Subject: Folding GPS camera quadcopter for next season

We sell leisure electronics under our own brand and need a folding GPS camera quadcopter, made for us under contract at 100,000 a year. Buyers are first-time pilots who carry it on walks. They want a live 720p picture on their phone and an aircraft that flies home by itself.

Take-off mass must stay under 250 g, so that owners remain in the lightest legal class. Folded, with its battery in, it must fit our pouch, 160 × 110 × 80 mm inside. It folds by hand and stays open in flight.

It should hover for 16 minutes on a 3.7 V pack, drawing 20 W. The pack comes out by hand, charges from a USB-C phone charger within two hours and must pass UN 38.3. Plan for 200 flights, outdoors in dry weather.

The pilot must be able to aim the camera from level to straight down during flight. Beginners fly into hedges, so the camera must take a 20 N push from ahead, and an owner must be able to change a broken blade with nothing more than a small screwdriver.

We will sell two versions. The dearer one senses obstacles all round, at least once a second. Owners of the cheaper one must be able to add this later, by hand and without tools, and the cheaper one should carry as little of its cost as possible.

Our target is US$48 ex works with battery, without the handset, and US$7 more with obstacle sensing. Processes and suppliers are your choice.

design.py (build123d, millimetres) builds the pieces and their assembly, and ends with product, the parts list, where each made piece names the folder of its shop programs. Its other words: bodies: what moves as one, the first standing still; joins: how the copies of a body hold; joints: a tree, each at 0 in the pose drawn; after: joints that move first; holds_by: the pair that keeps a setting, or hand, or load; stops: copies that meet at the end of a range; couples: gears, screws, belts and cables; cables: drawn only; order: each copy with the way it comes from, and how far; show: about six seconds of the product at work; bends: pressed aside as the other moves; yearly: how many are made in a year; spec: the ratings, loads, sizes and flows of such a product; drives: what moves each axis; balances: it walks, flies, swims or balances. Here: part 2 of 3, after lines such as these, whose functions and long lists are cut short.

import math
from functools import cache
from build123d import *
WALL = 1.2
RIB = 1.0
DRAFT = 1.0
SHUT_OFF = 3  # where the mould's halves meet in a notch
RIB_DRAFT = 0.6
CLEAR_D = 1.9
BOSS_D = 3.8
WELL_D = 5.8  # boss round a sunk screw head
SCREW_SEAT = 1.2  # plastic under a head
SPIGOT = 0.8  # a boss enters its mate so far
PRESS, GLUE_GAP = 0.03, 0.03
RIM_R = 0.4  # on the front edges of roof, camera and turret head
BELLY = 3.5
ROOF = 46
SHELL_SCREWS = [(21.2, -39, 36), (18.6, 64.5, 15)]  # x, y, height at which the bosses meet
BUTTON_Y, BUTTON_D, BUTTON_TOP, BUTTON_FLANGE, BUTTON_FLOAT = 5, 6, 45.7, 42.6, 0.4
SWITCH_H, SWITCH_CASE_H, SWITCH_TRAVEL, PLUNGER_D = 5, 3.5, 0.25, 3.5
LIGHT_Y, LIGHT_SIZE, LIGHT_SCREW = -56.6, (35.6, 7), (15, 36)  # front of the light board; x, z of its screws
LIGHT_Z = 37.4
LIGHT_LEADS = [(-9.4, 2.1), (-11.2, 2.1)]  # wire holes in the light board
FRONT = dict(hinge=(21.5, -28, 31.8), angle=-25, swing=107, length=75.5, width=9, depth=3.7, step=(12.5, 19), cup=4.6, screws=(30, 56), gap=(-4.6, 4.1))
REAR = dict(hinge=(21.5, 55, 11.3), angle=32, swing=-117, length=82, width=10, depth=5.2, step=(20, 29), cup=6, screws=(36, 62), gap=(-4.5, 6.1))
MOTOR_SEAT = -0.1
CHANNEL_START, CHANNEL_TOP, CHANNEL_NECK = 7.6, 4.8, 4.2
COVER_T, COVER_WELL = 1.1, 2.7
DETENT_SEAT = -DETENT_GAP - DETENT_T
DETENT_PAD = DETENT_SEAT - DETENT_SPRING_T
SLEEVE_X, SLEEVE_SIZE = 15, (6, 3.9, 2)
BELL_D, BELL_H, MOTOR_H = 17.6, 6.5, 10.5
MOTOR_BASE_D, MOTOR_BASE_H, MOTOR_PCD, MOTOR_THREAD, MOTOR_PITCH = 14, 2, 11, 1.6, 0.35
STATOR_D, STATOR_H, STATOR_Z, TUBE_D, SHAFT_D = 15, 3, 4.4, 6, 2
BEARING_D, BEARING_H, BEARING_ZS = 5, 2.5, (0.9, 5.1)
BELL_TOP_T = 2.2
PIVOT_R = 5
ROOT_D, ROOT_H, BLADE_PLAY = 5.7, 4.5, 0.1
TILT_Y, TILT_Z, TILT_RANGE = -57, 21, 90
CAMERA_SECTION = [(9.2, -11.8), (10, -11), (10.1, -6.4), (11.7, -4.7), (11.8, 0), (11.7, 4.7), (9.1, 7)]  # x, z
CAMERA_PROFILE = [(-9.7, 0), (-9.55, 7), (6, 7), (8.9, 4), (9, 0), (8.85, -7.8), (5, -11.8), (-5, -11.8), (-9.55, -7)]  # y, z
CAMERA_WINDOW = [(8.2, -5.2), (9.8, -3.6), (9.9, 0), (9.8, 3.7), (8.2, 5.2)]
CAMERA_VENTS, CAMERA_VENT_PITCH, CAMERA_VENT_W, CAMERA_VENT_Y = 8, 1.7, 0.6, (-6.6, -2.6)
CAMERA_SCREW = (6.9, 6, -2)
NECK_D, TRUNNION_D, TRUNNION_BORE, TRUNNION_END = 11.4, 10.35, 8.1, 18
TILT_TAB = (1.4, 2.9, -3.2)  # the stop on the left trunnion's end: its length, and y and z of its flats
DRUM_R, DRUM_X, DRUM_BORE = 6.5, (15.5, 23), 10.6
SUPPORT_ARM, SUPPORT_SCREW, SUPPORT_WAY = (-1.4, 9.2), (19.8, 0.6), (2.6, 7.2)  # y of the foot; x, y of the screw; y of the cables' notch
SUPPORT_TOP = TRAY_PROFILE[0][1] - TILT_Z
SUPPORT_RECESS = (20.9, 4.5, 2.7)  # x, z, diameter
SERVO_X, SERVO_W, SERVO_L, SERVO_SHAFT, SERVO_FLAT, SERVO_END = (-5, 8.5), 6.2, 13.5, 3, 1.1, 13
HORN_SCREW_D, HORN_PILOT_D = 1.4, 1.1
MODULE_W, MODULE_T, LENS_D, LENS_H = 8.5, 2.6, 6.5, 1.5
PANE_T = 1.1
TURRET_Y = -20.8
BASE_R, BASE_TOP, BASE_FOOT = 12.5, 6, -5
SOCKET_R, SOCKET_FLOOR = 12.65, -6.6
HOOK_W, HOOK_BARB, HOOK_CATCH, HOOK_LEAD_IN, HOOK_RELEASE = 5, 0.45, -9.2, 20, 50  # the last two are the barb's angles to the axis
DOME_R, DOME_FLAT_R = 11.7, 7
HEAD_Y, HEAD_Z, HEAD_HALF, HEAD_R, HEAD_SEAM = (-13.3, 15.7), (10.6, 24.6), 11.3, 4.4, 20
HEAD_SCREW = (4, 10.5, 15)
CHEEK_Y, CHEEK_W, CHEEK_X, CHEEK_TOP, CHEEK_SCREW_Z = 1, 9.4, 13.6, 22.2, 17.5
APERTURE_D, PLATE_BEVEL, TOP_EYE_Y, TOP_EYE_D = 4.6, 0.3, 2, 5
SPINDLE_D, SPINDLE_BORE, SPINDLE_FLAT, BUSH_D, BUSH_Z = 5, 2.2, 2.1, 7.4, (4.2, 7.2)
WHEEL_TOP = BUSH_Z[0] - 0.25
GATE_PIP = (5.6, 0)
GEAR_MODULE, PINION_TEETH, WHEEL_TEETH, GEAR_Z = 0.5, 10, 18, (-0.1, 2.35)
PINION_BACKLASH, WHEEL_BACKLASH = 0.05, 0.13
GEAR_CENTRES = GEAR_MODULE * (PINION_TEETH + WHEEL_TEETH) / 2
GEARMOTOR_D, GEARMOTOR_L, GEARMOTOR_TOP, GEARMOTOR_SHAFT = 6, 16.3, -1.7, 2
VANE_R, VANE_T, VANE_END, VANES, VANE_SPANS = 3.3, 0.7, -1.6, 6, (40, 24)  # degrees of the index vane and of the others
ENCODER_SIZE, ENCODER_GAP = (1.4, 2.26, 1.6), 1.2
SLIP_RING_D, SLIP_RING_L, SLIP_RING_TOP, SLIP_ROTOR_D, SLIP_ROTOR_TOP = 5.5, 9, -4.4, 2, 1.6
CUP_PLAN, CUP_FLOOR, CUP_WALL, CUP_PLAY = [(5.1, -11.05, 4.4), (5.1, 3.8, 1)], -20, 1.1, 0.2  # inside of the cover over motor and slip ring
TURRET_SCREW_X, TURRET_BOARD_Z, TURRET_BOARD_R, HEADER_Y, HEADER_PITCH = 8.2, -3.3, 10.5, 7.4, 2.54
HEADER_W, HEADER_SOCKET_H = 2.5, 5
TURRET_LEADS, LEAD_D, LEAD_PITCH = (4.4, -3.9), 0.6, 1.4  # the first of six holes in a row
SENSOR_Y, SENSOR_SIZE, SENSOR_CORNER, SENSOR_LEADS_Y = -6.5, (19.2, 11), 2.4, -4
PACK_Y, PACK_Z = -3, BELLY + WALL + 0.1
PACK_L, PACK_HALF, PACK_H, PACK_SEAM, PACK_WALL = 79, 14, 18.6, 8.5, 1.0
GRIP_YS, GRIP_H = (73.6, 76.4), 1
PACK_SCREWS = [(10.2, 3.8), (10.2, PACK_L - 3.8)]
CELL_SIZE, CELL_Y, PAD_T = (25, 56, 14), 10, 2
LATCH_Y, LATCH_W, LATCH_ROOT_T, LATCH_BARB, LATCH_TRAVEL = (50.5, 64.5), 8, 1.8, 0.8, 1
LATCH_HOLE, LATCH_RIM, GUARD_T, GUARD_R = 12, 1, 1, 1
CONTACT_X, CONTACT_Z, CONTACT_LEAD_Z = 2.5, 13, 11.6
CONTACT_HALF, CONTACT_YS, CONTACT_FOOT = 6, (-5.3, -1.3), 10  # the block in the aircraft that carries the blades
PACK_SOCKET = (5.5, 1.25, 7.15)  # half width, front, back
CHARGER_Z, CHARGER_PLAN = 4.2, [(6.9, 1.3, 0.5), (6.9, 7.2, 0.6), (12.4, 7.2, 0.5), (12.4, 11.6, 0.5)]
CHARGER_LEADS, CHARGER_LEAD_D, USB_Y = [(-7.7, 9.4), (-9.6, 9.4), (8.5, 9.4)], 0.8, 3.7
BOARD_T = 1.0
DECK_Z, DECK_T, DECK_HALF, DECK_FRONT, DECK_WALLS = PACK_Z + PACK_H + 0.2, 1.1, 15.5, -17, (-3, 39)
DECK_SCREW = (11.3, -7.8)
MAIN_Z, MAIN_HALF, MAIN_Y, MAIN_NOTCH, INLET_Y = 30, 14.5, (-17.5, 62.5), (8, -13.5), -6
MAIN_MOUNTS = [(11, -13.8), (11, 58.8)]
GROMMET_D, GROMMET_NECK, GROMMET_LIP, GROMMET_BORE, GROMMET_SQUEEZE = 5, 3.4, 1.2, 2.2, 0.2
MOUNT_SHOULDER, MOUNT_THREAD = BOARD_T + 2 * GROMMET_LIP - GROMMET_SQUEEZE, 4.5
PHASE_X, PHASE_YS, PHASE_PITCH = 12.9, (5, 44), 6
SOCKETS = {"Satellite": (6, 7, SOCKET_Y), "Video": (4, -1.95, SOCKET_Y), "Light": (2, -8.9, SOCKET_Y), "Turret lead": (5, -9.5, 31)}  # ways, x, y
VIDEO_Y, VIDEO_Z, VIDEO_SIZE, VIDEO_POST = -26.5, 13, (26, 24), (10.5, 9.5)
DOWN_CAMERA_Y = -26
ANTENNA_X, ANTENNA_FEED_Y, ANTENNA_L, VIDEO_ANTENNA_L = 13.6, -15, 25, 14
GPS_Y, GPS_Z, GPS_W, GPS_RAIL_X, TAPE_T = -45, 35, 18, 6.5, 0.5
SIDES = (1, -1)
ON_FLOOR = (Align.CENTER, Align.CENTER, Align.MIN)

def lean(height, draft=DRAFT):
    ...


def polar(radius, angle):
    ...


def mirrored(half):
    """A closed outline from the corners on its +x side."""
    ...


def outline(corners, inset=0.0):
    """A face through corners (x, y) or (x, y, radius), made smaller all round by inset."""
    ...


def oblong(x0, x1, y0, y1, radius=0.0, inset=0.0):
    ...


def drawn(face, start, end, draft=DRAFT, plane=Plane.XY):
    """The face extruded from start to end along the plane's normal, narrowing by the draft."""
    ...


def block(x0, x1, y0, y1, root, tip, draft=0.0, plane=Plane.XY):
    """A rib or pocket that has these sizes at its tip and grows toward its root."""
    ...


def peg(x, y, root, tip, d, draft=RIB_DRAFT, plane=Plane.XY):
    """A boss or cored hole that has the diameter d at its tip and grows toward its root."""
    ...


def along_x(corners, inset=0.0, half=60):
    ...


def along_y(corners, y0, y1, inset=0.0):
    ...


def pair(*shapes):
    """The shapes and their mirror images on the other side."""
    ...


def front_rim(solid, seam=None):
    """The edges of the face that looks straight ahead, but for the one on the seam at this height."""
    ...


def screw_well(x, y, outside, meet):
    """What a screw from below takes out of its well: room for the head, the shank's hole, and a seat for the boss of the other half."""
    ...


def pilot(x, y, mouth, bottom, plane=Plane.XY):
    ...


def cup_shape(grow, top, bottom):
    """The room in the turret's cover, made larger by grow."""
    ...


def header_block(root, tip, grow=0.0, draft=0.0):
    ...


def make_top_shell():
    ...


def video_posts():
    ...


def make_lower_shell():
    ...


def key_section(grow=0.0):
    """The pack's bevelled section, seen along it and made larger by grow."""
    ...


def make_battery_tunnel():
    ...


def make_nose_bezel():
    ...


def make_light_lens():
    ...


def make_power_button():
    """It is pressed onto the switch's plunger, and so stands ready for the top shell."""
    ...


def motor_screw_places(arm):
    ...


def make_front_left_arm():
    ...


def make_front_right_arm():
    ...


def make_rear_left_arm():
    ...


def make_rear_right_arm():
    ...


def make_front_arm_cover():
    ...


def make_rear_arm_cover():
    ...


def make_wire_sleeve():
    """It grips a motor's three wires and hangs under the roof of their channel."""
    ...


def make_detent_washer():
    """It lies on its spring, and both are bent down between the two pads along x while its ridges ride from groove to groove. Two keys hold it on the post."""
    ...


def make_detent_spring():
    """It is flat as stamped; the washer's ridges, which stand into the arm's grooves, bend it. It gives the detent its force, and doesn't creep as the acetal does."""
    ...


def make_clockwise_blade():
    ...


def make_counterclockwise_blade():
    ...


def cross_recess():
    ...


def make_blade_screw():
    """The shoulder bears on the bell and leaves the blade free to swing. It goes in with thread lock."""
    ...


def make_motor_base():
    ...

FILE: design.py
def make_motor_stator():
    with BuildPart() as stator:
        with BuildSketch(Plane.XY.offset(STATOR_Z)):
            Circle(STATOR_D / 2)
            Circle(STATOR_D / 2 - 0.6, mode=Mode.SUBTRACT)
            with PolarLocations(STATOR_D / 2, 9, 20):
                Rectangle(2, 1, mode=Mode.SUBTRACT)
            Circle(TUBE_D / 2 + 1)
            Circle(TUBE_D / 2, mode=Mode.SUBTRACT)
        extrude(amount=STATOR_H)
        with Locations((0, 0, STATOR_Z + STATOR_H / 2)):
            with PolarLocations(5.4, 9):
                Box(3.2, 2.5, STATOR_H + 1.2)  # nine wound teeth
    return stator.part


def make_motor_bearing():
    with BuildPart() as bearing:
        Cylinder(BEARING_D / 2, BEARING_H, align=ON_FLOOR)
        Hole(SHAFT_D / 2 + 0.02)
    return bearing.part


def make_motor_bell():
    rim, ceiling = MOTOR_H - BELL_H, MOTOR_H - BELL_TOP_T
    with BuildPart() as bell:
        with BuildSketch(Plane.XZ):
            Polygon((0, 0.2), (1.5, 0.2), (1.5, 0.85), (SHAFT_D / 2, 0.85), (SHAFT_D / 2, 7.65), (1.6, 7.65), (1.6, ceiling), (BELL_D / 2 - 0.4, ceiling), (BELL_D / 2 - 0.4, rim),
                    (BELL_D / 2, rim), (BELL_D / 2, MOTOR_H - 0.4), (BELL_D / 2 - 0.4, MOTOR_H), (0, MOTOR_H), align=None)
        revolve(axis=Axis.Z)
        with Locations((0, 0, STATOR_Z + STATOR_H / 2)):
            with PolarLocations(STATOR_D / 2 + 0.55, 12):
                Box(0.8, 3, STATOR_H + 0.4)  # magnets
        with BuildSketch(Plane.XY.offset(ceiling)):
            for angle in (62, 118):
                with PolarLocations(5, 2, angle):
                    SlotOverall(4, 0.8)
            with PolarLocations(PIVOT_R, 2):
                Circle(MOTOR_THREAD / 2)
        extrude(amount=BELL_TOP_T, mode=Mode.SUBTRACT)
    return bell.part


# ---------------------------------------------------------------- camera


@cache
def camera_skin(inset=0.0):
    with BuildPart() as skin:
        add(along_y(mirrored(CAMERA_SECTION), -20, 20, inset))
        add(along_x(CAMERA_PROFILE, inset), mode=Mode.INTERSECT)
    return skin.solid()


def camera_openings():
    front = CAMERA_PROFILE[0][0]
    return [along_y(mirrored(CAMERA_WINDOW), front - 3, front + 2), peg(0, 0, -TRUNNION_END - 0.01, TRUNNION_END + 0.01, TRUNNION_BORE, 0, Plane.YZ)]


def camera_half(side):
    with BuildPart() as half:
        add([camera_skin(), peg(0, 0, -DRUM_X[0] + 0.2, DRUM_X[0] - 0.2, NECK_D, 0, Plane.YZ), peg(0, 0, -TRUNNION_END, TRUNNION_END, TRUNNION_D, 0, Plane.YZ)])
        chamfer([e for e in half.edges().filter_by(GeomType.CIRCLE) if abs(e.center().X) > TRUNNION_END - 0.01], 0.3)
        split(bisect_by=Plane.XY, keep=Keep.TOP if side > 0 else Keep.BOTTOM)
        fillet(front_rim(half.part, 0), RIM_R)
        add([camera_skin(WALL), *camera_openings()], mode=Mode.SUBTRACT)
    return half.part


def pane_back():
    return CAMERA_PROFILE[0][0] + WALL + 0.2 + PANE_T


def make_camera_top():
    x, y, meet = CAMERA_SCREW
    top = CAMERA_PROFILE[1][1]
    with BuildPart() as inside:
        add(pair(peg(x, y, top, meet, BOSS_D - 0.2), block(7, 9, pane_back() + 0.05, pane_back() + 0.05 + WALL, top, 3.4)))
        add(block(SERVO_X[0] + 1, SERVO_X[1] - 1, -WALL / 2, WALL / 2, top, SERVO_W / 2 + 0.1, RIB_DRAFT))  # holds the servo down
        add(camera_skin(WALL / 2), mode=Mode.INTERSECT)
    with BuildPart() as part:
        add([camera_half(1), inside.part])
        add(pair(pilot(x, y, meet - 1, meet + 4.8)), mode=Mode.SUBTRACT)
        with BuildSketch(Plane.XY.offset(top - WALL - 0.01)):
            with Locations((0, sum(CAMERA_VENT_Y) / 2)):
                with GridLocations(CAMERA_VENT_PITCH, 0, CAMERA_VENTS, 1):
                    SlotOverall(CAMERA_VENT_Y[1] - CAMERA_VENT_Y[0], CAMERA_VENT_W, rotation=90)
        extrude(amount=WALL + 1, mode=Mode.SUBTRACT)
    return part.part


def make_camera_bottom():
    x, y, meet = CAMERA_SCREW
    floor, grip = CAMERA_SECTION[0][1], SERVO_W / 2 + 0.1
    with BuildPart() as inside:
        add(pair(peg(x, y, floor, meet + SPIGOT, WELL_D - 0.4), block(7, 9.4, pane_back() + 0.05, pane_back() + 0.05 + WALL, floor, -3.4)))
        add(block(-MODULE_W / 2, MODULE_W / 2, pane_back() + 0.05, -grip, floor, -MODULE_W / 2, RIB_DRAFT) - block(-2.9, 2.9, pane_back() + 1.3, 0, 0, floor, DRAFT))  # carries the camera module
        add([block(-WALL, 0, grip, grip + 3, floor, -4, RIB_DRAFT), block(SERVO_X[0] - 0.15 - WALL, SERVO_X[0] - 0.15, -2, 2, floor, -6, RIB_DRAFT), block(SERVO_X[1] + 0.1, 11, -WALL / 2, WALL / 2, floor, -6.5)])  # the servo's pocket
        add(camera_skin(WALL / 2), mode=Mode.INTERSECT)
        add(block(SERVO_X[0] - 0.05, SERVO_X[1] + 0.05, -grip + 0.05, grip - 0.05, 0, floor + WALL, RIB_DRAFT), mode=Mode.SUBTRACT)
    with BuildPart() as part:
        add([camera_half(-1), inside.part])
        add(peg(0, 0, TRUNNION_END, TRUNNION_END + TILT_TAB[0], TRUNNION_D - 0.7, 0, Plane.YZ) & block(0, 30, TILT_TAB[1], 9, TILT_TAB[2], 0))  # stop tab
        add(pair(*screw_well(x, y, floor - 1, meet)[:2], peg(x, y, meet + SPIGOT + 0.1, meet, BOSS_D - 0.1, 3)), mode=Mode.SUBTRACT)
    return part.part


def make_camera_window():
    front, back = CAMERA_PROFILE[0][0] + 0.15, pane_back()
    with BuildPart() as pane:
        add([along_y(mirrored(CAMERA_WINDOW), front, back - PANE_T, 0.07), along_y(mirrored(CAMERA_WINDOW), back - PANE_T, back, -0.45)])
        add(peg(0, 0, -front + 0.1, -front - 0.5, LENS_D, 25, Plane.XZ), mode=Mode.SUBTRACT)  # the clear eye
    return pane.part


def support_room():
    """The trunnion's bore, and the cables' way: it is open toward the camera, so that they are laid in with their plugs on."""
    (inner, outer), (front, back), roof = DRUM_X, SUPPORT_WAY, SUPPORT_TOP - WALL
    way = [(front, 1.5), (DRUM_R - 1.4, 1.5), (SUPPORT_ARM[1] - WALL - 0.2, 5.4), (SUPPORT_ARM[1] - WALL - 0.2, roof), (back, roof), (back, SUPPORT_TOP + 0.1), (front, SUPPORT_TOP + 0.1)]
    return [peg(0, 0, inner - 0.01, outer - WALL, DRUM_BORE - 0.1, RIB_DRAFT, Plane.YZ), drawn(outline(way, -0.05), inner - 0.01, outer - WALL, RIB_DRAFT, Plane.YZ)]


def support_cuts():
    """What the side cores form: the recess in front, and the screw's hole on top."""
    x, z, d = SUPPORT_RECESS
    return [peg(x, z, DRUM_R + 1, 2.9, d, DRAFT, Plane.XZ), pilot(*SUPPORT_SCREW, SUPPORT_TOP + 1, SUPPORT_TOP - 4.8)]


def horn_screw_well():
    return peg(0, 0, DRUM_X[1] + 1, SERVO_END + SCREW_SEAT, 2.9, plane=Plane.YZ)


def camera_support(keyed):
    inner, outer = DRUM_X
    with BuildSketch() as side:
        Circle(DRUM_R)
        Polygon((SUPPORT_ARM[0], 0), (DRUM_R - 0.2, 0), (SUPPORT_ARM[1], 5), (SUPPORT_ARM[1], SUPPORT_TOP + 2), (SUPPORT_ARM[0], SUPPORT_TOP + 2), align=None)
    with BuildPart() as support:
        add(drawn(side.face(), inner, outer, DRAFT, Plane.YZ))
        add(peg(0, 0, outer + 0.1, outer - 1, 2 * DRUM_R + 4, 0, Plane.YZ) - peg(0, 0, outer - 1.2, outer + 0.2, 2 * DRUM_R - 2, 45, Plane.YZ) - block(inner, outer + 1, SUPPORT_ARM[0], 12, 0, 20), mode=Mode.SUBTRACT)
        add([*support_room(), block(0, 30, -12, 12, SUPPORT_TOP, 20)], mode=Mode.SUBTRACT)
        add(block(-DRUM_R, -0.05, 0.5, DRUM_R, outer - 1, TRUNNION_END + 0.4, RIB_DRAFT, Plane.YZ) & peg(0, 0, inner, outer, DRUM_BORE + 0.4, 0, Plane.YZ))  # behind the recess; the stop for looking down
        add(block(inner + 1.1, outer - 1.6, SUPPORT_WAY[1] + 0.1, SUPPORT_WAY[1] + 0.1 + RIB, SUPPORT_TOP, SUPPORT_TOP + 1.1))  # tenon
        if keyed:  # the post that holds the servo's shaft still, and the stop for looking ahead
            add([peg(0, 0, outer - 1, SERVO_END - 3, 5.1, plane=Plane.YZ), block(1.5, 4.3, TILT_TAB[2] - 0.05 - WALL, TILT_TAB[2] - 0.05, outer - 1, TRUNNION_END + 0.4, 0.3, Plane.YZ)])
            add([peg(0, 0, SERVO_END - 4, SERVO_END, SERVO_SHAFT - PRESS, 0, Plane.YZ) - block(0, 30, -3, 3, SERVO_FLAT - PRESS / 2, 3), peg(0, 0, SERVO_END - 3.1, SERVO_END - 2.7, SERVO_SHAFT - 0.2, 40, Plane.YZ),
                 peg(0, 0, SERVO_END - 1, SERVO_END + 2, HORN_SCREW_D + 0.2, 0, Plane.YZ), horn_screw_well()], mode=Mode.SUBTRACT)
        add(support_cuts(), mode=Mode.SUBTRACT)
    return support.part


def make_left_camera_support():
    return camera_support(True)


def make_right_camera_support():
    return mirror(camera_support(False), Plane.YZ)


def make_servo_case():
    with BuildPart() as case:
        add(block(*SERVO_X, -SERVO_W / 2, SERVO_W / 2, SERVO_W / 2 - SERVO_L - 0.2, SERVO_W / 2))
        fillet(case.edges().filter_by(Axis.X), 0.6)
        add(peg(0, 0, SERVO_X[1], SERVO_X[1] + 1.2, 5, 0, Plane.YZ))
        add(peg(0, 0, SERVO_X[1] - 2, SERVO_END, SERVO_SHAFT + 0.06, 0, Plane.YZ), mode=Mode.SUBTRACT)
    return case.part


def make_servo_output():
    with BuildPart() as shaft:
        add(peg(0, 0, SERVO_X[1] - 1.95, SERVO_END, SERVO_SHAFT, 0, Plane.YZ))
        add([block(SERVO_X[1] + 1.3, 20, -3, 3, SERVO_FLAT, 3), peg(0, 0, SERVO_END + 1, SERVO_END - 3.6, HORN_PILOT_D, 0, Plane.YZ)], mode=Mode.SUBTRACT)
    return shaft.part


def make_camera_module():
    """The lens looks along -z from z = 0."""
    with BuildPart() as module:
        Cylinder(LENS_D / 2, LENS_H, align=ON_FLOOR)
        Cone(1.6, 0.9, 0.5, align=ON_FLOOR, mode=Mode.SUBTRACT)
        with Locations((0, 0, LENS_H)):
            Box(MODULE_W, MODULE_W, MODULE_T - 0.3, align=ON_FLOOR)
    return module.part


# ---------------------------------------------------------------- turret


def base_room():
    return peg(0, 0, BASE_FOOT - 4, BASE_TOP - WALL, 2 * (BASE_R - WALL - lean(BASE_TOP - WALL - BASE_FOOT)), DRAFT)


def hook_slits():
    return pair(*[block(BASE_R - 2, BASE_R + 2, y - 0.5, y + 0.5, BASE_FOOT - 4, -0.8, SHUT_OFF) for y in (HOOK_W / 2 + 0.8, -HOOK_W / 2 - 0.8)])


def hook_outside():
    """Radius and height down a hook's outside: its neck, the barb's ramp for pulling the turret out, its crest and its lead-in."""
    lip = SOCKET_R + lean(HOOK_CATCH - BASE_FOOT, RIB_DRAFT)
    neck, crest, tip = lip - 0.15, lip + HOOK_BARB, BASE_R - 0.05
    ramp = [(r, HOOK_CATCH - 0.03 - (r - lip) / math.tan(math.radians(HOOK_RELEASE))) for r in (neck, crest)]
    low = ramp[1][1] - 0.2
    return [(BASE_R - 0.01, BASE_FOOT + 0.1), *ramp, (crest, low), (tip, low - (crest - tip) / math.tan(math.radians(HOOK_LEAD_IN)))]


def make_turret_base():
    end = hook_outside()[-1][1]
    with BuildPart() as hook:
        with BuildSketch(Plane.XZ):
            Polygon(*hook_outside(), (BASE_R - WALL + 0.15, end), (BASE_R - WALL + 0.05, BASE_FOOT + 0.1), align=None)
        revolve(axis=Axis.Z)
        add(drawn(oblong(0, 20, -HOOK_W / 2, HOOK_W / 2), BASE_FOOT + 0.2, end - 1, RIB_DRAFT), mode=Mode.INTERSECT)
    with BuildPart() as base:
        add(peg(0, 0, BASE_FOOT, BASE_TOP, 2 * (BASE_R - lean(BASE_TOP - BASE_FOOT)), DRAFT))
        fillet(base.edges().sort_by(Axis.Z)[-1], 0.5)
        add([base_room(), *hook_slits()], mode=Mode.SUBTRACT)
        add(pair(hook.solid(), peg(TURRET_SCREW_X, 0, BASE_TOP - 0.5, TURRET_BOARD_Z + BOARD_T, BOSS_D - 0.4)))
        add([peg(0, 0, *BUSH_Z, BUSH_D, 0), peg(*GATE_PIP, BASE_TOP, BUSH_Z[1], 1.6)])
        add([peg(0, 0, 0, 9, SPINDLE_D + 0.2, 0), *pair(pilot(TURRET_SCREW_X, 0, TURRET_BOARD_Z, TURRET_BOARD_Z + 5.9))], mode=Mode.SUBTRACT)
    return base.part


def floor_seats():
    """For the gear motor and the slip ring."""
    return [peg(0, -GEAR_CENTRES, GEARMOTOR_TOP - 7, GEARMOTOR_TOP, GEARMOTOR_D + 2 * GLUE_GAP, 0.5), peg(0, 0, SLIP_RING_TOP - 4, SLIP_RING_TOP, SLIP_RING_D + 2 * GLUE_GAP, 0.5)]


def make_turret_floor():
    top, sleeve = BASE_FOOT + 1.1, (-7.4, GEARMOTOR_TOP + WALL)
    with BuildPart() as floor:
        with BuildSketch(Plane.XY.offset(BASE_FOOT)):
            Circle(BASE_R - WALL - 0.14)
            with PolarLocations(BASE_R - WALL - 0.52, 2, 90):
                Circle(0.5)  # crush ribs centre it along the line of the gears
            Rectangle(2 * (BASE_R - WALL - HOOK_BARB - 0.25), 30, mode=Mode.INTERSECT)  # room for the hooks to give
        extrude(amount=top - BASE_FOOT)
        add([peg(0, -GEAR_CENTRES, BASE_FOOT, end, GEARMOTOR_D + 2) for end in sleeve])
        add([peg(0, 0, BASE_FOOT, end, SLIP_RING_D + 2) for end in (sleeve[0], SLIP_RING_TOP + RIB)])
        add(pair(peg(TURRET_SCREW_X, 0, top, TURRET_BOARD_Z, BOSS_D)))
        add([*floor_seats(), peg(0, -GEAR_CENTRES, -9, 0, GEARMOTOR_SHAFT + 1.4, 0), peg(0, 0, -9, 0, SLIP_ROTOR_D + 0.8, 0), *pair(peg(TURRET_SCREW_X, 0, -9, 0, CLEAR_D, 0)), header_block(-9, 0, 0.2),
             block(-5, 5, -VANE_R - 1, 0, 0, VANE_END - 0.7)], mode=Mode.SUBTRACT)
        with BuildSketch(Plane.XY.offset(BASE_FOOT)):
            with Locations((TURRET_LEADS[0], TURRET_LEADS[1] + 2.5 * LEAD_PITCH)):
                SlotCenterToCenter(5 * LEAD_PITCH, 1.1, rotation=90)
        extrude(amount=top - BASE_FOOT, mode=Mode.SUBTRACT)
    return floor.part


def make_turret_cover():
    """It closes the module round the gear motor, the slip ring and their leads, and keys it in the socket."""
    with BuildPart() as cover:
        add(cup_shape(CUP_WALL, BASE_FOOT, CUP_FLOOR - CUP_WALL))
        chamfer(cover.faces().sort_by(Axis.Z)[0].edges(), 0.5)
        add(cup_shape(0, BASE_FOOT, CUP_FLOOR), mode=Mode.SUBTRACT)
    return cover.part


def spindle_section(grow=0.0):
    with BuildSketch() as section:
        Circle(SPINDLE_D / 2 + grow)
        with Locations((0, SPINDLE_FLAT + grow + 1)):
            Rectangle(SPINDLE_D, 2, mode=Mode.SUBTRACT)
    return section.face()


def dome(inset=0.0):
    rim, top = BASE_TOP + 0.3, HEAD_Z[0] - inset
    with BuildPart() as part:
        with BuildSketch(Plane.XZ):
            with BuildLine():
                Polyline((DOME_R - inset, rim + 0.6 - inset / 2), (DOME_R - inset, rim - inset), (0, rim - inset), (0, top), (DOME_FLAT_R - inset / 4, top))
                RadiusArc((DOME_FLAT_R - inset / 4, top), (DOME_R - inset, rim + 0.6 - inset / 2), 7 - inset)
            make_face()
        revolve(axis=Axis.Z)
    return part.solid()


def cheek_slope():
    """Where a cheek's outside leaves the dome's rim, and where it stands upright."""
    return (DOME_R + 0.1, BASE_TOP + 0.3), (CHEEK_X, HEAD_Z[0] + 1.5)


def cheek_hole():
    return peg(CHEEK_Y, CHEEK_SCREW_Z, HEAD_HALF - 1, CHEEK_X + 1, 2.4, 0, Plane.YZ)


def spindle_bore():
    return peg(0, 0, HEAD_Z[0] + 1, GEAR_Z[0] - 0.1, SPINDLE_BORE)


def make_turret_yoke():
    rim, gap = BASE_TOP + 0.3, HEAD_HALF + 0.02
    with BuildPart() as cheek:
        add(along_y([(7.5, rim), *cheek_slope(), (CHEEK_X, CHEEK_TOP + 0.01, 1.2), (gap + 0.1, CHEEK_TOP + 0.01), (gap, HEAD_Z[0] - 0.1), (7.5, HEAD_Z[0] - 0.1)], -9, 9))
        side = mirrored([(CHEEK_W / 2 + lean(CHEEK_TOP), 0), (CHEEK_W / 2, CHEEK_TOP, 2)])
        add(along_x([(CHEEK_Y + y, *rest) for y, *rest in side]), mode=Mode.INTERSECT)
    with BuildPart() as yoke:
        add([dome(), *pair(cheek.solid())])
        add(dome(WALL), mode=Mode.SUBTRACT)
        # the hollow spindle, with a collar that runs on the bush and a flat for the wheel
        add([peg(0, 0, HEAD_Z[0] - 0.5, BUSH_Z[1] + 0.05, SPINDLE_D + 1.6), peg(0, 0, BUSH_Z[1] + 0.1, WHEEL_TOP, SPINDLE_D, 0), drawn(spindle_section(), WHEEL_TOP, GEAR_Z[0], 0)])
        chamfer(yoke.faces().sort_by(Axis.Z)[0].edges(), 0.3)
        add([spindle_bore(), *pair(cheek_hole())], mode=Mode.SUBTRACT)
    return yoke.part


def gear_outline(teeth, shift, backlash):
    """Involute teeth of 20 degrees."""
    pitch = GEAR_MODULE * teeth / 2
    base, root, tip = pitch * math.cos(math.radians(20)), pitch - GEAR_MODULE * (1.25 - shift), pitch + GEAR_MODULE * (0.95 + shift)
    involute = lambda r: math.tan(a := math.acos(min(base / r, 1))) - a
    thick = GEAR_MODULE * (math.pi / 2 + 2 * shift * math.tan(math.radians(20))) - backlash
    half = lambda r: math.degrees(thick / (2 * pitch) + involute(pitch) - involute(r))
    radii = [base + (tip - base) * k / 3 for k in range(4)]
    with BuildSketch() as sketch:
        with BuildLine():
            for k in range(teeth):
                at, next_at = 360 * k / teeth, 360 * (k + 1) / teeth
                Line(polar(root, at - half(base)), polar(base, at - half(base)))
                Spline([polar(r, at - half(r)) for r in radii])
                Line(polar(tip, at - half(tip)), polar(tip, at + half(tip)))
                Spline([polar(r, at + half(r)) for r in radii[::-1]])
                Polyline(polar(base, at + half(base)), polar(root, at + half(base)), polar(root, next_at - half(base)))
        make_face()
    return sketch.face()


def make_turret_wheel():
    """The spindle's flat takes its torque, and its disc keeps the pinion on. The vanes beneath pass through the encoder; the wide one marks straight ahead."""
    with BuildPart() as wheel:
        add([drawn(gear_outline(WHEEL_TEETH, -0.3, WHEEL_BACKLASH), *GEAR_Z, 0), peg(0, 0, GEAR_Z[1], WHEEL_TOP, 12.4, 0)])
        with BuildSketch(Plane.XY.offset(VANE_END)):
            for k in range(VANES):
                add(outline([(0, 0), *[polar(2 * VANE_R, 90 + 360 * k / VANES + s * VANE_SPANS[k > 0] / 2) for s in SIDES]]))
            Circle(VANE_R + VANE_T / 2, mode=Mode.INTERSECT)
            Circle(VANE_R - VANE_T / 2, mode=Mode.SUBTRACT)
        extrude(amount=GEAR_Z[0] - VANE_END)
        add(drawn(spindle_section(GLUE_GAP), GEAR_Z[0] - 1, WHEEL_TOP + 1, 0), mode=Mode.SUBTRACT)
    return wheel.part


def gearmotor_section(grow=0.0):
    with BuildSketch() as section:
        Circle(GEARMOTOR_SHAFT / 2 + grow)
        with Locations((GEARMOTOR_SHAFT / 2 - 0.25 + grow + 1, 0)):
            Rectangle(2, 2, mode=Mode.SUBTRACT)
    return section.face()


def make_turret_pinion():
    with BuildPart() as pinion:
        add(drawn(gear_outline(PINION_TEETH, 0.3, PINION_BACKLASH).rotate(Axis.Z, 90), GEAR_Z[0], GEAR_Z[1] - 0.2, 0))
        add(drawn(gearmotor_section(-PRESS / 2), GEAR_Z[0] - 1, GEAR_Z[1], 0), mode=Mode.SUBTRACT)
    return pinion.part


def make_gearmotor_case():
    with BuildPart() as case:
        add(peg(0, 0, GEARMOTOR_TOP, GEARMOTOR_TOP - GEARMOTOR_L, GEARMOTOR_D, 0))
        chamfer(case.edges().filter_by(GeomType.CIRCLE), 0.3)
        add(peg(0, 0, 0, GEARMOTOR_TOP - 2, GEARMOTOR_SHAFT + 0.06, 0), mode=Mode.SUBTRACT)
    return case.part


def make_gearmotor_shaft():
    with BuildPart() as shaft:
        add([peg(0, 0, GEARMOTOR_TOP - 1.95, GEAR_Z[0], GEARMOTOR_SHAFT, 0), drawn(gearmotor_section(), GEAR_Z[0], GEAR_Z[1] - 0.2, 0)])
    return shaft.part


def make_slip_ring_stator():
    with BuildPart() as stator:
        add(peg(0, 0, SLIP_RING_TOP, SLIP_RING_TOP - SLIP_RING_L, SLIP_RING_D, 0))
        chamfer(stator.edges().filter_by(GeomType.CIRCLE), 0.3)
        add(peg(0, 0, 0, SLIP_RING_TOP - SLIP_RING_L + 1, SLIP_ROTOR_D + 0.06, 0), mode=Mode.SUBTRACT)
    return stator.part


def make_slip_ring_rotor():
    """Soft glue in the spindle's bore takes it along."""
    with BuildPart() as rotor:
        add(peg(0, 0, SLIP_RING_TOP - SLIP_RING_L + 1.05, SLIP_ROTOR_TOP, SLIP_ROTOR_D, 0))
        chamfer(rotor.edges().sort_by(Axis.Z)[-1], 0.2)
    return rotor.part


def make_turret_encoder():
    with BuildPart() as encoder:
        Box(*ENCODER_SIZE, align=ON_FLOOR)
        add(block(-2, 2, -ENCODER_GAP / 2, ENCODER_GAP / 2, 2, 0.45), mode=Mode.SUBTRACT)
    return encoder.part


def head_section(inset=0.0):
    low, top = HEAD_Z
    return mirrored([(HEAD_HALF - lean(HEAD_SEAM - low), low, HEAD_R), (HEAD_HALF, HEAD_SEAM), (HEAD_HALF - lean(top - HEAD_SEAM), top, HEAD_R)])


@cache
def head_skin(inset=0.0):
    (front, back), (low, top) = HEAD_Y, HEAD_Z
    under, over = lean(HEAD_SEAM - low), lean(top - HEAD_SEAM)
    front -= 4 * inset  # the room is open to the front
    with BuildPart() as skin:
        add(along_y(head_section(), -20, 20, inset))
        add(along_x([(front + under, low - 0.1), (back - under, low - 0.1, 2.2), (back, HEAD_SEAM), (back - over, top + 0.1, 2.2), (front + over, top + 0.1), (front, HEAD_SEAM)], inset), mode=Mode.INTERSECT)
    return skin.solid()


def head_half(side):
    with BuildPart() as half:
        add(head_skin())
        split(bisect_by=Plane.XY.offset(HEAD_SEAM), keep=Keep.TOP if side > 0 else Keep.BOTTOM)
        fillet(front_rim(half.part, HEAD_SEAM), RIM_R)
        add(head_skin(WALL), mode=Mode.SUBTRACT)
    return half.part


def plate_back():
    return HEAD_Y[0] + 0.15 + WALL


def make_turret_head_top():
    x, y, meet = HEAD_SCREW
    top = HEAD_Z[1]
    with BuildPart() as part:
        add(head_half(1))
        add(pair(peg(x, y, top - WALL / 2, meet, BOSS_D), block(2, 7, plate_back(), plate_back() + RIB, top - WALL / 2, top - 3)))
        add([*pair(pilot(x, y, meet - 1, meet + 4.8)), peg(0, TOP_EYE_Y, top - 2, top + 1, TOP_EYE_D + 0.1, 0)], mode=Mode.SUBTRACT)
    return part.part


def head_side_pilots():
    return pair(peg(CHEEK_Y, CHEEK_SCREW_Z, HEAD_HALF + 3, HEAD_HALF - 6.2, 1.7, 0, Plane.YZ))


def head_wire_way():
    return peg(0, 0, HEAD_SEAM, HEAD_Z[0] - 0.1, SPINDLE_BORE - 0.06, 0.5)


def make_turret_head_bottom():
    x, y, meet = HEAD_SCREW
    low = HEAD_Z[0]
    with BuildPart() as inside:
        add(pair(peg(x, y, low, meet + SPIGOT, WELL_D), block(2, 7, plate_back(), plate_back() + RIB, low, low + 3)))
        add(pair(block(HEAD_HALF - 6, HEAD_HALF, CHEEK_Y - 1.9, CHEEK_Y + 1.9, low, HEAD_SEAM - 0.3, RIB_DRAFT)))  # for the cheeks' screws
        add(pair(*[block(8.4, HEAD_HALF, y0, y0 + WALL, low, HEAD_SEAM - 0.3, RIB_DRAFT) for y0 in (SENSOR_Y - 0.15 - WALL, SENSOR_Y + BOARD_T + 0.15)]))  # the sensor board's slots
        add(head_skin(WALL / 2), mode=Mode.INTERSECT)
    with BuildPart() as part:
        add([head_half(-1), inside.part])
        add([*pair(*screw_well(x, y, low - 1, meet)), *head_side_pilots(), head_wire_way()], mode=Mode.SUBTRACT)
    return part.part


def make_turret_face_plate():
    """It is dyed to pass infrared: the receiver looks through the plate, and the emitter's shroud passes through its hole."""
    front, back, middle = plate_back() - WALL, plate_back(), sum(HEAD_Z) / 2
    with BuildPart() as plate:
        add(along_y(head_section(), front, back, WALL + 0.1))
        chamfer(front_rim(plate.part), PLATE_BEVEL)
        add([peg(0, middle, -front + 0.1, -front - 0.2, APERTURE_D + 0.2, 40, Plane.XZ), peg(0, middle, -front, -back - 1, APERTURE_D + 0.2, 0, Plane.XZ)], mode=Mode.SUBTRACT)
    return plate.part


def make_turret_top_window():
    """The status lamp shines through it."""
    with BuildPart() as eye:
        with BuildSketch(Plane.XZ):
            with BuildLine():
                Polyline((0, 0.7), (0, -0.8), (1.2, -1), (1.4, -WALL - 1), (3.5, -WALL - 1), (3.5, -WALL), (TOP_EYE_D / 2, -WALL), (TOP_EYE_D / 2, -0.1))
                TangentArc((0, 0.7), (TOP_EYE_D / 2, -0.1), tangent=(1, 0))
            make_face()
        revolve(axis=Axis.Z)
    return eye.part

def make_infrared_emitter():
    with BuildPart() as led:
        Cylinder(1.5, 5.1, align=ON_FLOOR)
        fillet(led.edges().sort_by(Axis.Z)[-1], 1.4)
        Cylinder(1.9, 1, align=ON_FLOOR)
        add(pair(peg(1.27, 0, 0, -2, 0.5, 0)))
    return led.part


def make_emitter_shroud():
    """It reaches from the board right through the face plate, and so keeps the emitter's own light out of the plate and from the receiver."""
    with BuildPart() as shroud:
        Cylinder(APERTURE_D / 2, SENSOR_Y - HEAD_Y[0], align=ON_FLOOR)
        Hole(1.95)
    return shroud.part


# ---------------------------------------------------------------- battery


@cache
def pack_skin(inset=0.0):
    plan = oblong(-PACK_HALF, PACK_HALF, 0, PACK_L, 2.5, inset)
    with BuildPart() as skin:
        add([drawn(plan, PACK_SEAM, inset), drawn(plan, PACK_SEAM, PACK_H - inset)])
        if not inset:
            fillet([e for k in (0, -1) for e in skin.faces().sort_by(Axis.Z)[k].edges()], 0.8)
        add(drawn(key_section(-inset), -PACK_L - 1, 1, 0, Plane.XZ).moved(Pos(0, 0, -PACK_Z)), mode=Mode.INTERSECT)
    return skin.solid()


def pack_half(side):
    with BuildPart() as half:
        add(pack_skin())
        add(pack_skin(PACK_WALL), mode=Mode.SUBTRACT)
        split(bisect_by=Plane.XY.offset(PACK_SEAM), keep=Keep.TOP if side > 0 else Keep.BOTTOM)
        add(pair(*[block(PACK_HALF - 0.6, PACK_HALF + GRIP_H, y, y + RIB, PACK_SEAM, PACK_SEAM + 7 * side, DRAFT) for y in GRIP_YS]))  # finger and thumb pull on these
    return half.part


def contact_slots():
    return pair(block(CONTACT_X - 0.85, CONTACT_X + 0.85, -3, 1.5, PACK_SEAM - 1, CONTACT_Z + 2, SHUT_OFF))


def usb_notch():
    return block(-4.6, 4.6, PACK_L - 1.5, PACK_L + 3, PACK_SEAM + 1, CHARGER_Z + BOARD_T - 0.1, SHUT_OFF)


def make_battery_case_top():
    with BuildPart() as part:
        add([pack_half(1), *pair(*[peg(x, y, PACK_H - 0.5, PACK_SEAM - 2, BOSS_D - 0.2) & pack_skin(PACK_WALL / 2) for x, y in PACK_SCREWS])])
        add([*pair(block(5.65, 6.6, 0.7, 6, PACK_H - 0.5, CONTACT_Z - 1, RIB_DRAFT)), block(-4, 4, 7.3, 8.3, PACK_H - 0.5, CONTACT_Z - 1, RIB_DRAFT)])  # the socket's pocket
        add(block(-3, 3, PACK_L - 6.5, PACK_L - 6.5 + RIB, PACK_H - 0.5, PACK_SEAM, RIB_DRAFT))  # holds the charging socket down
        add([*contact_slots(), *pair(*[pilot(x, y, PACK_SEAM - 3, PACK_SEAM + 2.8) for x, y in PACK_SCREWS])], mode=Mode.SUBTRACT)
    return part.part


def guard_outline():
    half = LATCH_W / 2 + 1 + WALL
    return oblong(-half, half, LATCH_Y[0] - 3, CELL_Y + CELL_SIZE[1], GUARD_R)


def make_battery_case_bottom():
    (root, tip), cell_end, (half, front, back) = LATCH_Y, CELL_Y + CELL_SIZE[1], PACK_SOCKET
    with BuildPart() as pedestal:  # the socket is wired and glued here before the lid goes on
        add(block(half - WALL, half, 0.6, back + 1.1, 0.5, CONTACT_FOOT + 1.5, RIB_DRAFT))
        add([block(0, 9, 0, back + GLUE_GAP, PACK_H, CONTACT_FOOT), block(0, 9, 0, front, PACK_H, PACK_SEAM)], mode=Mode.SUBTRACT)
    with BuildPart() as part:
        add([pack_half(-1), *pair(*[peg(x, y, 0.5, PACK_SEAM - 2 + SPIGOT, WELL_D) for x, y in PACK_SCREWS], block(5.4, 6.6, PACK_L - 6.6, PACK_L - 2, 0.5, CHARGER_Z, RIB_DRAFT), pedestal.solid())])
        add(block(-PACK_HALF + 0.6, PACK_HALF - 0.6, cell_end + 0.12, cell_end + 1.27, 0.5, PACK_SEAM - 0.2, RIB_DRAFT))  # between charger and cell
        add([usb_notch(), *pair(*[s for x, y in PACK_SCREWS for s in screw_well(x, y, -1, PACK_SEAM - 2)])], mode=Mode.SUBTRACT)
        # the latch: a tapered tongue in a frame, whose barb a fingertip presses through the belly
        add([drawn(guard_outline(), 0.5, PACK_WALL + LATCH_TRAVEL, 0), drawn(guard_outline().moved(Pos(0, 1, 0)), 0.5, PACK_WALL + LATCH_TRAVEL, 0)])
        add(block(-LATCH_W / 2 - 1, LATCH_W / 2 + 1, root, tip + 1, -1, PACK_H), mode=Mode.SUBTRACT)
        add(along_x([(root, 0), (tip - 5.4, 0), (tip - 3, -LATCH_BARB), (tip, -LATCH_BARB), (tip, PACK_WALL), (root, LATCH_ROOT_T)], half=LATCH_W / 2))
    return part.part


def make_latch_guard():
    """It shuts the latch's frame off from the cell, and ends the tongue's travel."""
    with BuildPart() as guard:
        extrude(guard_outline(), amount=GUARD_T)
    return guard.part


def make_cell():
    with BuildPart() as cell:
        Box(*CELL_SIZE, align=(Align.CENTER, Align.MIN, Align.MIN))
        fillet(cell.edges().filter_by(Axis.Y), 2)
    return cell.part


def make_cell_pad():
    with BuildPart() as pad:
        Box(20, 34, PAD_T, align=(Align.CENTER, Align.MIN, Align.MIN))
    return pad.part


def shield_legs():
    return [(s * 4.32, USB_Y + y) for s in SIDES for y in (-0.8, 3)]


def make_charger_board():
    return bare_board(outline(mirrored(CHARGER_PLAN)), [(shield_legs(), 0.6), (CHARGER_LEADS, CHARGER_LEAD_D)])


def make_charging_socket():
    """USB-C receptacle; it stands on z = 0."""
    mouth = Plane.XZ.offset(3.4 - USB_Y)
    with BuildPart() as socket:
        with BuildSketch(mouth):
            with Locations((0, 1.6)):
                RectangleRounded(8.94, 3.2, 1.2)
        extrude(amount=-6.8)
        add([peg(x, y, 1.6, -BOARD_T, 0.4, 0) for x, y in shield_legs()])
        with BuildSketch(mouth):
            with Locations((0, 1.6)):
                RectangleRounded(8.34, 2.56, 1)
                Rectangle(6.7, 0.7, mode=Mode.SUBTRACT)
        extrude(amount=-6.2, mode=Mode.SUBTRACT)
    return socket.part


def make_battery_socket():
    with BuildPart() as socket:
        add(block(-PACK_SOCKET[0], *PACK_SOCKET, CONTACT_FOOT, PACK_H - PACK_WALL))
        add(pair(block(CONTACT_X - 0.3, CONTACT_X + 0.3, 0, 6.3, CONTACT_Z - 1.7, CONTACT_Z + 1.7)), mode=Mode.SUBTRACT)
    return socket.part


def make_contact_block():
    """It hangs under the tunnel's deck, ahead of the pack."""
    with BuildPart() as contacts:
        add(block(-CONTACT_HALF, CONTACT_HALF, *CONTACT_YS, CONTACT_FOOT, DECK_Z - PACK_Z))
        add(pair(block(CONTACT_X - 0.3, CONTACT_X + 0.3, CONTACT_YS[1], 5, CONTACT_Z - 1.5, CONTACT_Z + 1.5)))
    return contacts.part


# ---------------------------------------------------------------- boards, modules and screws


def header_places():
    return [(HEADER_PITCH * (k - 1.5), HEADER_Y) for k in range(4)]


def phase_places(side, rear):
    return [(side * PHASE_X, PHASE_YS[rear] + PHASE_PITCH * k) for k in (-1, 0, 1)]


def bare_board(face, holes):
    with BuildPart() as board:
        with BuildSketch():
            add(face)
            for places, d in holes:
                with Locations(*places):
                    Circle(d / 2, mode=Mode.SUBTRACT)
        extrude(amount=BOARD_T)
    return board.part


def make_main_board():
    plan = [(*MAIN_NOTCH, 1), (MAIN_NOTCH[0], MAIN_Y[0], 1), (MAIN_HALF, MAIN_Y[0], 2), (MAIN_HALF, MAIN_Y[1], 2)]
    return bare_board(outline(mirrored(plan)), [(mirrored(MAIN_MOUNTS), GROMMET_NECK), (mirrored([(CONTACT_X, INLET_Y)]), 1.8), ([p for s in SIDES for rear in (0, 1) for p in phase_places(s, rear)], 1.0)])


def make_light_board():
    return bare_board(oblong(-LIGHT_SIZE[0] / 2, LIGHT_SIZE[0] / 2, -LIGHT_SIZE[1] / 2, LIGHT_SIZE[1] / 2, 1), [(mirrored([(LIGHT_SCREW[0], LIGHT_SCREW[1] - LIGHT_Z)]), CLEAR_D), (LIGHT_LEADS, LEAD_D)])


def motor_leads():
    return [(TURRET_LEADS[0], TURRET_LEADS[1] + LEAD_PITCH * k) for k in (0, 1)]


def slip_ring_leads():
    return [(TURRET_LEADS[0], TURRET_LEADS[1] + LEAD_PITCH * k) for k in range(2, 6)]


def sensor_leads():
    return [(1.8 * (k - 1.5), SENSOR_LEADS_Y) for k in range(4)]


def turret_board_face():
    with BuildSketch() as sketch:
        Circle(TURRET_BOARD_R)
        with Locations((0, -GEAR_CENTRES - 3)):
            SlotCenterToCenter(6, GEARMOTOR_D + 2.6, rotation=90, mode=Mode.SUBTRACT)
        with Locations((0, -GEAR_CENTRES - 4.5)):
            Rectangle(2 * TURRET_BOARD_R, 8, mode=Mode.SUBTRACT)
    return sketch.face()


def make_turret_board():
    return bare_board(turret_board_face(), [(mirrored([(TURRET_SCREW_X, 0)]), CLEAR_D), (header_places(), 1.0), ([*motor_leads(), *slip_ring_leads()], LEAD_D),
                                            ([(0, 0)], SLIP_ROTOR_D + 0.8)])


def sensor_board_corners():
    x, y, cut = SENSOR_SIZE[0] / 2, SENSOR_SIZE[1] / 2, SENSOR_CORNER
    return mirrored([(x - cut, -y), (x, cut - y), (x, y - cut), (x - cut, y)])


def make_sensor_board():
    return bare_board(outline(sensor_board_corners()), [([(1.27, 0), (-1.27, 0)], 0.9), (sensor_leads(), LEAD_D)])


def make_turret_header():
    """It hangs under the turret board."""
    with BuildPart() as header:
        add(header_block(TURRET_BOARD_Z, TURRET_BOARD_Z - 2.5))
        add([block(x - 0.32, x + 0.32, y - 0.32, y + 0.32, TURRET_BOARD_Z - 8.5, TURRET_BOARD_Z + 2) for x, y in header_places()])
    return header.part


def make_turret_socket():
    """It hangs under the floor of the top shell's socket."""
    top = SOCKET_FLOOR - WALL
    with BuildPart() as socket:
        add(header_block(top, top - HEADER_SOCKET_H))
        add([block(x - 0.35, x + 0.35, y - 0.35, y + 0.35, top + 1, top - HEADER_SOCKET_H + 0.6) for x, y in header_places()], mode=Mode.SUBTRACT)
    return socket.part


def signal_socket(ways):
    """JST SH, side entry; its mouth faces -y."""
    with BuildPart() as socket:
        add(block(-ways / 2 - 1, ways / 2 + 1, -2.1, 2.1, 0, 2.9))
        add([block(-ways / 2 - 0.25, ways / 2 + 0.25, -3, 1, 0.6, 2.5), block(-ways / 2 - 0.65, ways / 2 + 0.65, -3, 1, 0.6, 1.2)], mode=Mode.SUBTRACT)
    return socket.part


def signal_plug(ways):
    with BuildPart() as plug:
        add([block(-ways / 2 - 0.26, ways / 2 + 0.26, -2.1, 1, 0.59, 2.51), block(-ways / 2 - 0.66, ways / 2 + 0.66, -2.1, 1, 0.59, 1.21), block(-ways / 2 - 1, ways / 2 + 1, -4, -2.1, 0.2, 2.9)])
    return plug.part


def make_satellite_socket():
    return signal_socket(SOCKETS["Satellite"][0])


def make_satellite_plug():
    return signal_plug(SOCKETS["Satellite"][0])


def make_video_socket():
    return signal_socket(SOCKETS["Video"][0])


def make_video_plug():
    return signal_plug(SOCKETS["Video"][0])


def make_light_socket():
    return signal_socket(SOCKETS["Light"][0])


def make_light_plug():
    return signal_plug(SOCKETS["Light"][0])


def make_turret_lead_socket():
    return signal_socket(SOCKETS["Turret lead"][0])


def make_turret_lead_plug():
    return signal_plug(SOCKETS["Turret lead"][0])


def make_power_switch():
    with BuildPart() as switch:
        Box(6, 6, SWITCH_CASE_H, align=ON_FLOOR)
        with GridLocations(0, 4.5, 1, 2):
            Box(9, 0.7, 0.3, align=ON_FLOOR)
        add([peg(0, 0, SWITCH_H, 1, PLUNGER_D + 0.06, 0), peg(0, 0, SWITCH_CASE_H - 0.4, 1, 4.56, 0)], mode=Mode.SUBTRACT)
    return switch.part


def make_power_switch_plunger():
    with BuildPart() as plunger:
        add([peg(0, 0, 1 + SWITCH_TRAVEL, SWITCH_H, PLUNGER_D, 0), peg(0, 0, 1 + SWITCH_TRAVEL, SWITCH_CASE_H - 0.4, 4.5, 0)])
    return plunger.part


def make_barometer_foam():
    with BuildPart() as foam:
        Box(5.5, 5.5, 3, align=ON_FLOOR)
        Box(2.8, 2.8, 1.1, align=ON_FLOOR, mode=Mode.SUBTRACT)
    return foam.part


def make_board_grommet():
    with BuildPart() as grommet:
        add([peg(0, 0, -GROMMET_LIP, 0, GROMMET_D, 0), peg(0, 0, 0, BOARD_T, GROMMET_NECK, 0), peg(0, 0, BOARD_T, BOARD_T + GROMMET_LIP, GROMMET_D, 0)])
        Hole(GROMMET_BORE / 2)
    return grommet.part


def make_satellite_module():
    with BuildPart() as module:
        add([block(-8, 8, -8, 8, 0, 1.4), block(-GPS_W / 2, GPS_W / 2, -GPS_W / 2, GPS_W / 2, 1.4, 2)])  # shield and board
        add([drawn(oblong(-GPS_W / 2 + 0.01, GPS_W / 2 - 0.01, -GPS_W / 2 + 0.01, GPS_W / 2 - 0.01, 2), 2, 6, 0), peg(0, 1.5, 6, 6.3, 2, 0)])  # ceramic patch
    return module.part


def make_satellite_tape():
    with BuildPart() as tape:
        Box(15, 11, TAPE_T, align=ON_FLOOR)
    return tape.part


def make_video_module():
    with BuildPart() as module:
        add(bare_board(oblong(-VIDEO_SIZE[0] / 2, VIDEO_SIZE[0] / 2, -VIDEO_SIZE[1] / 2, VIDEO_SIZE[1] / 2, 1.5), [([(x, y - VIDEO_Y) for x, y in video_posts()[:2]], CLEAR_D)]))
        add(block(-7, 7, -5.5, 8, BOARD_T, 3))  # shield
        add([*pair(block(1, 6.6, -11.5, -8.5, BOARD_T, 2)), block(-12.5, -8.3, -3, 3, BOARD_T, 3.9), peg(-11.4, 7.6, BOARD_T, 2.6, 2, 0)])  # sockets of the two cameras, the servo and the antenna
    return module.part


def strip_antenna(length):
    """Its coaxial lead is soldered on at the origin."""
    with BuildPart() as antenna:
        add([block(-1, 1, 2.5 - length, 2.5, 0, 0.4), block(-0.6, 0.6, -1.5, 1.5, 0, 1.4)])
    return antenna.part


def make_antenna():
    return strip_antenna(ANTENNA_L)


def make_video_antenna():
    return strip_antenna(VIDEO_ANTENNA_L)


def pan_screw(d, length, head_d, head_h, point):
    with BuildPart() as screw:
        with BuildSketch(Plane.XZ):
            Polygon((0, -length), (d * 0.25, -length), (d / 2, point - length), (d / 2, 0), (head_d / 2, 0), (head_d / 2, head_h * 0.55), (head_d * 0.34, head_h), (0, head_h), align=None)
        revolve(axis=Axis.Z)
        extrude(outline([(x * head_d / 4.4, y * head_d / 4.4) for x, y in cross_recess()]).moved(Pos(0, 0, head_h)), amount=-head_h * 0.6, mode=Mode.SUBTRACT)
    return screw.part


def make_case_screw():
    return pan_screw(1.7, 5, 3.2, 1.4, 1.3)


def make_board_screw():
    return pan_screw(1.7, 7, 3.2, 1.4, 1.3)


def make_mount_screw():
    """Its shoulder seats on the post and sets the grommet's squeeze; its head is wider than the board's hole."""
    with BuildPart() as screw:
        add([pan_screw(1.7, MOUNT_SHOULDER + MOUNT_THREAD, GROMMET_D, 1, 1.3), peg(0, 0, 0, -MOUNT_SHOULDER, GROMMET_BORE, 0)])
    return screw.part


def make_horn_screw():
    return pan_screw(HORN_SCREW_D, 4, 2.7, 1.16, 1.1)


def make_cheek_screw():
    return pan_screw(2.2, 8, 4.2, 1.8, 1.7)


def make_motor_screw():
    return pan_screw(MOTOR_THREAD, 3, 3.2, 1.3, 0.2)


# ---------------------------------------------------------------- where everything stands

# arm, side, turning sense from above, direction of the line through the blade screws, headings of the two blades
CORNERS = {"front left": (FRONT, 1, -1, 41, (-15, 91)), "front right": (FRONT, -1, 1, 97, (-38, -31)),
           "rear left": (REAR, 1, 1, 64, (74, 114)), "rear right": (REAR, -1, -1, 105, (70, 55))}
BLADE_SWING = (134.4, 136)  # a blade meets the other one's root: swung ahead, swung back
BLADE_LIFT = {"front right": (-0.9, 0.9)}
STOW = {"front": (93, 99, -85), "rear": (55, 122, -60)}  # for folding: the screw line from the arm's direction, and the swing of the two blades

UPSIDE_DOWN = Rot(180, 0, 0)
FACING_AHEAD = Rot(90, 0, 0)  # +z points to the nose
FACING_BACK = Rot(-90, 0, 0)
CAMERA = Pos(0, TILT_Y, TILT_Z)
TURRET = Pos(0, TURRET_Y, ROOF)
PINION = TURRET * Pos(0, -GEAR_CENTRES, 0)
PACK = Pos(0, PACK_Y, PACK_Z)
MAIN_TOP = MAIN_Z + BOARD_T


def arm_place(corner):
    arm, side = CORNERS[corner][:2]
    return Pos(side * arm["hinge"][0], *arm["hinge"][1:]) * Rot(0, 0, 90 + side * (arm["angle"] - 90))


def washer_place(corner, z):
    arm, side = CORNERS[corner][:2]
    return arm_place(corner) * Pos(0, 0, z) * Rot(0, 0, side * arm["swing"] / 2)


def motor_place(corner):
    return arm_place(corner) * Pos(CORNERS[corner][0]["length"], 0, MOTOR_SEAT)


def bell_place(corner):
    return Pos(motor_place(corner).position) * Rot(0, 0, CORNERS[corner][3])


def pivot_place(corner, k):
    return Pos((bell_place(corner) * Pos(PIVOT_R * SIDES[k], 0, MOTOR_H)).position)


def blade_place(corner, k):
    return pivot_place(corner, k) * Rot(0, 0, CORNERS[corner][4][k]) * Pos(0, 0, BLADE_PLAY) * Rot(0, -BLADE_LIFT.get(corner, (0, 0))[k], 0)


def wrapped(angle):
    return (angle + 180) % 360 - 180


def blade_open(corner, k):
    """How far the blade turns until it points straight out."""
    return wrapped(CORNERS[corner][3] + 180 * k - CORNERS[corner][4][k])


def spot(place, x=0.0, y=0.0, z=0.0):
    return [round(v, 3) for v in (place * Pos(x, y, z)).position]


def copies(piece, first, last=None):
    return [f"{piece}-{n}" for n in range(first, (last or first) + 1)]


def blade_copy(corner, k):
    clockwise = CORNERS[corner][2] < 0
    return f"{'Clockwise' if clockwise else 'Counterclockwise'} blade-{k + 1 + 2 * corner.startswith('rear')}"


if __name__ == "__main__":
    case_screw, motor_screw, blade_screw, module = make_case_screw(), make_motor_screw(), make_blade_screw(), make_camera_module()
    clockwise, counterclockwise, grommet, spring, mount_screw = make_clockwise_blade(), make_counterclockwise_blade(), make_board_grommet(), make_detent_spring(), make_mount_screw()
    base, stator, bearing, bell, washer, sleeve = make_motor_base(), make_motor_stator(), make_motor_bearing(), make_motor_bell(), make_detent_washer(), make_wire_sleeve()
    front_cover, rear_cover, board_screw, cheek_screw = make_front_arm_cover(), make_rear_arm_cover(), make_board_screw(), make_cheek_screw()
    assembly = Compound(children=[
        Location() * make_lower_shell(),  # Lower shell-1
        Location() * make_top_shell(),  # Top shell-1
        *[Pos(s * x, y, z - SCREW_SEAT) * UPSIDE_DOWN * case_screw for x, y, z in SHELL_SCREWS for s in SIDES],  # Shell screw
        Location() * make_battery_tunnel(),  # Battery tunnel-1
        *[Pos(s * DECK_SCREW[0], DECK_SCREW[1], DECK_Z + DECK_T) * case_screw for s in SIDES],  # Tunnel screw
        Pos(0, BUTTON_Y, 0) * make_power_button(),  # Power button-1
        Location() * make_nose_bezel(),  # Nose bezel-1
        Location() * make_light_lens(),  # Light lens-1
        Pos(0, LIGHT_Y + BOARD_T, LIGHT_Z) * FACING_AHEAD * make_light_board(),  # Light board-1
        *[Pos(s * LIGHT_SCREW[0], LIGHT_Y + BOARD_T, LIGHT_SCREW[1]) * FACING_BACK * case_screw for s in SIDES],  # Light board screw
        arm_place("front left") * make_front_left_arm(),  # Front left arm-1
        arm_place("front right") * make_front_right_arm(),  # Front right arm-1
        arm_place("rear left") * make_rear_left_arm(),  # Rear left arm-1
        arm_place("rear right") * make_rear_right_arm(),  # Rear right arm-1
        *[arm_place(c) * front_cover for c in ("front left", "front right")],  # Front arm cover
        *[arm_place(c) * rear_cover for c in ("rear left", "rear right")],  # Rear arm cover
        *[arm_place(c) * Pos(x, 0, COVER_WELL - SCREW_SEAT - arm["depth"]) * UPSIDE_DOWN * case_screw for c, (arm, *_) in CORNERS.items() for x in arm["screws"]],  # Cover screw
        *[arm_place(c) * Pos(SLEEVE_X, 0, CHANNEL_TOP) * sleeve for c in CORNERS],  # Wire sleeve
        *[washer_place(c, DETENT_SEAT) * washer for c in CORNERS],  # Detent washer
        *[washer_place(c, DETENT_PAD) * spring for c in CORNERS],  # Detent spring
        *[motor_place(c) * base for c in CORNERS],  # Motor base
        *[motor_place(c) * stator for c in CORNERS],  # Motor stator
        *[motor_place(c) * Pos(0, 0, z) * bearing for c in CORNERS for z in BEARING_ZS],  # Motor bearing
        *[bell_place(c) * bell for c in CORNERS],  # Motor bell
        *[arm_place(c) * Pos(x, y, MOTOR_SEAT - SCREW_SEAT) * UPSIDE_DOWN * motor_screw for c, (arm, *_) in CORNERS.items() for x, y in motor_screw_places(arm)],  # Motor screw
        *[blade_place(c, k) * clockwise for c in ("front left", "rear right") for k in (0, 1)],  # Clockwise blade
        *[blade_place(c, k) * counterclockwise for c in ("front right", "rear left") for k in (0, 1)],  # Counterclockwise blade
        *[pivot_place(c, k) * blade_screw for c in CORNERS for k in (0, 1)],  # Blade screw
        CAMERA * make_camera_top(),  # Camera top-1
        CAMERA * make_camera_bottom(),  # Camera bottom-1
        CAMERA * make_camera_window(),  # Camera window-1
        *[CAMERA * Pos(s * CAMERA_SCREW[0], CAMERA_SCREW[1], CAMERA_SCREW[2] - SCREW_SEAT) * UPSIDE_DOWN * case_screw for s in SIDES],  # Camera screw
        CAMERA * Pos(0, pane_back() + 0.1, 0) * FACING_BACK * module,  # Camera module-1
        Pos(0, DOWN_CAMERA_Y, BELLY + WALL) * module,  # Camera module-2
        CAMERA * make_servo_case(),  # Tilt servo case-1
        CAMERA * make_servo_output(),  # Tilt servo output-1
        CAMERA * make_left_camera_support(),  # Left camera support-1
        CAMERA * make_right_camera_support(),  # Right camera support-1
        CAMERA * Pos(SERVO_END + SCREW_SEAT, 0, 0) * Rot(0, 90, 0) * make_horn_screw(),  # Servo horn screw-1
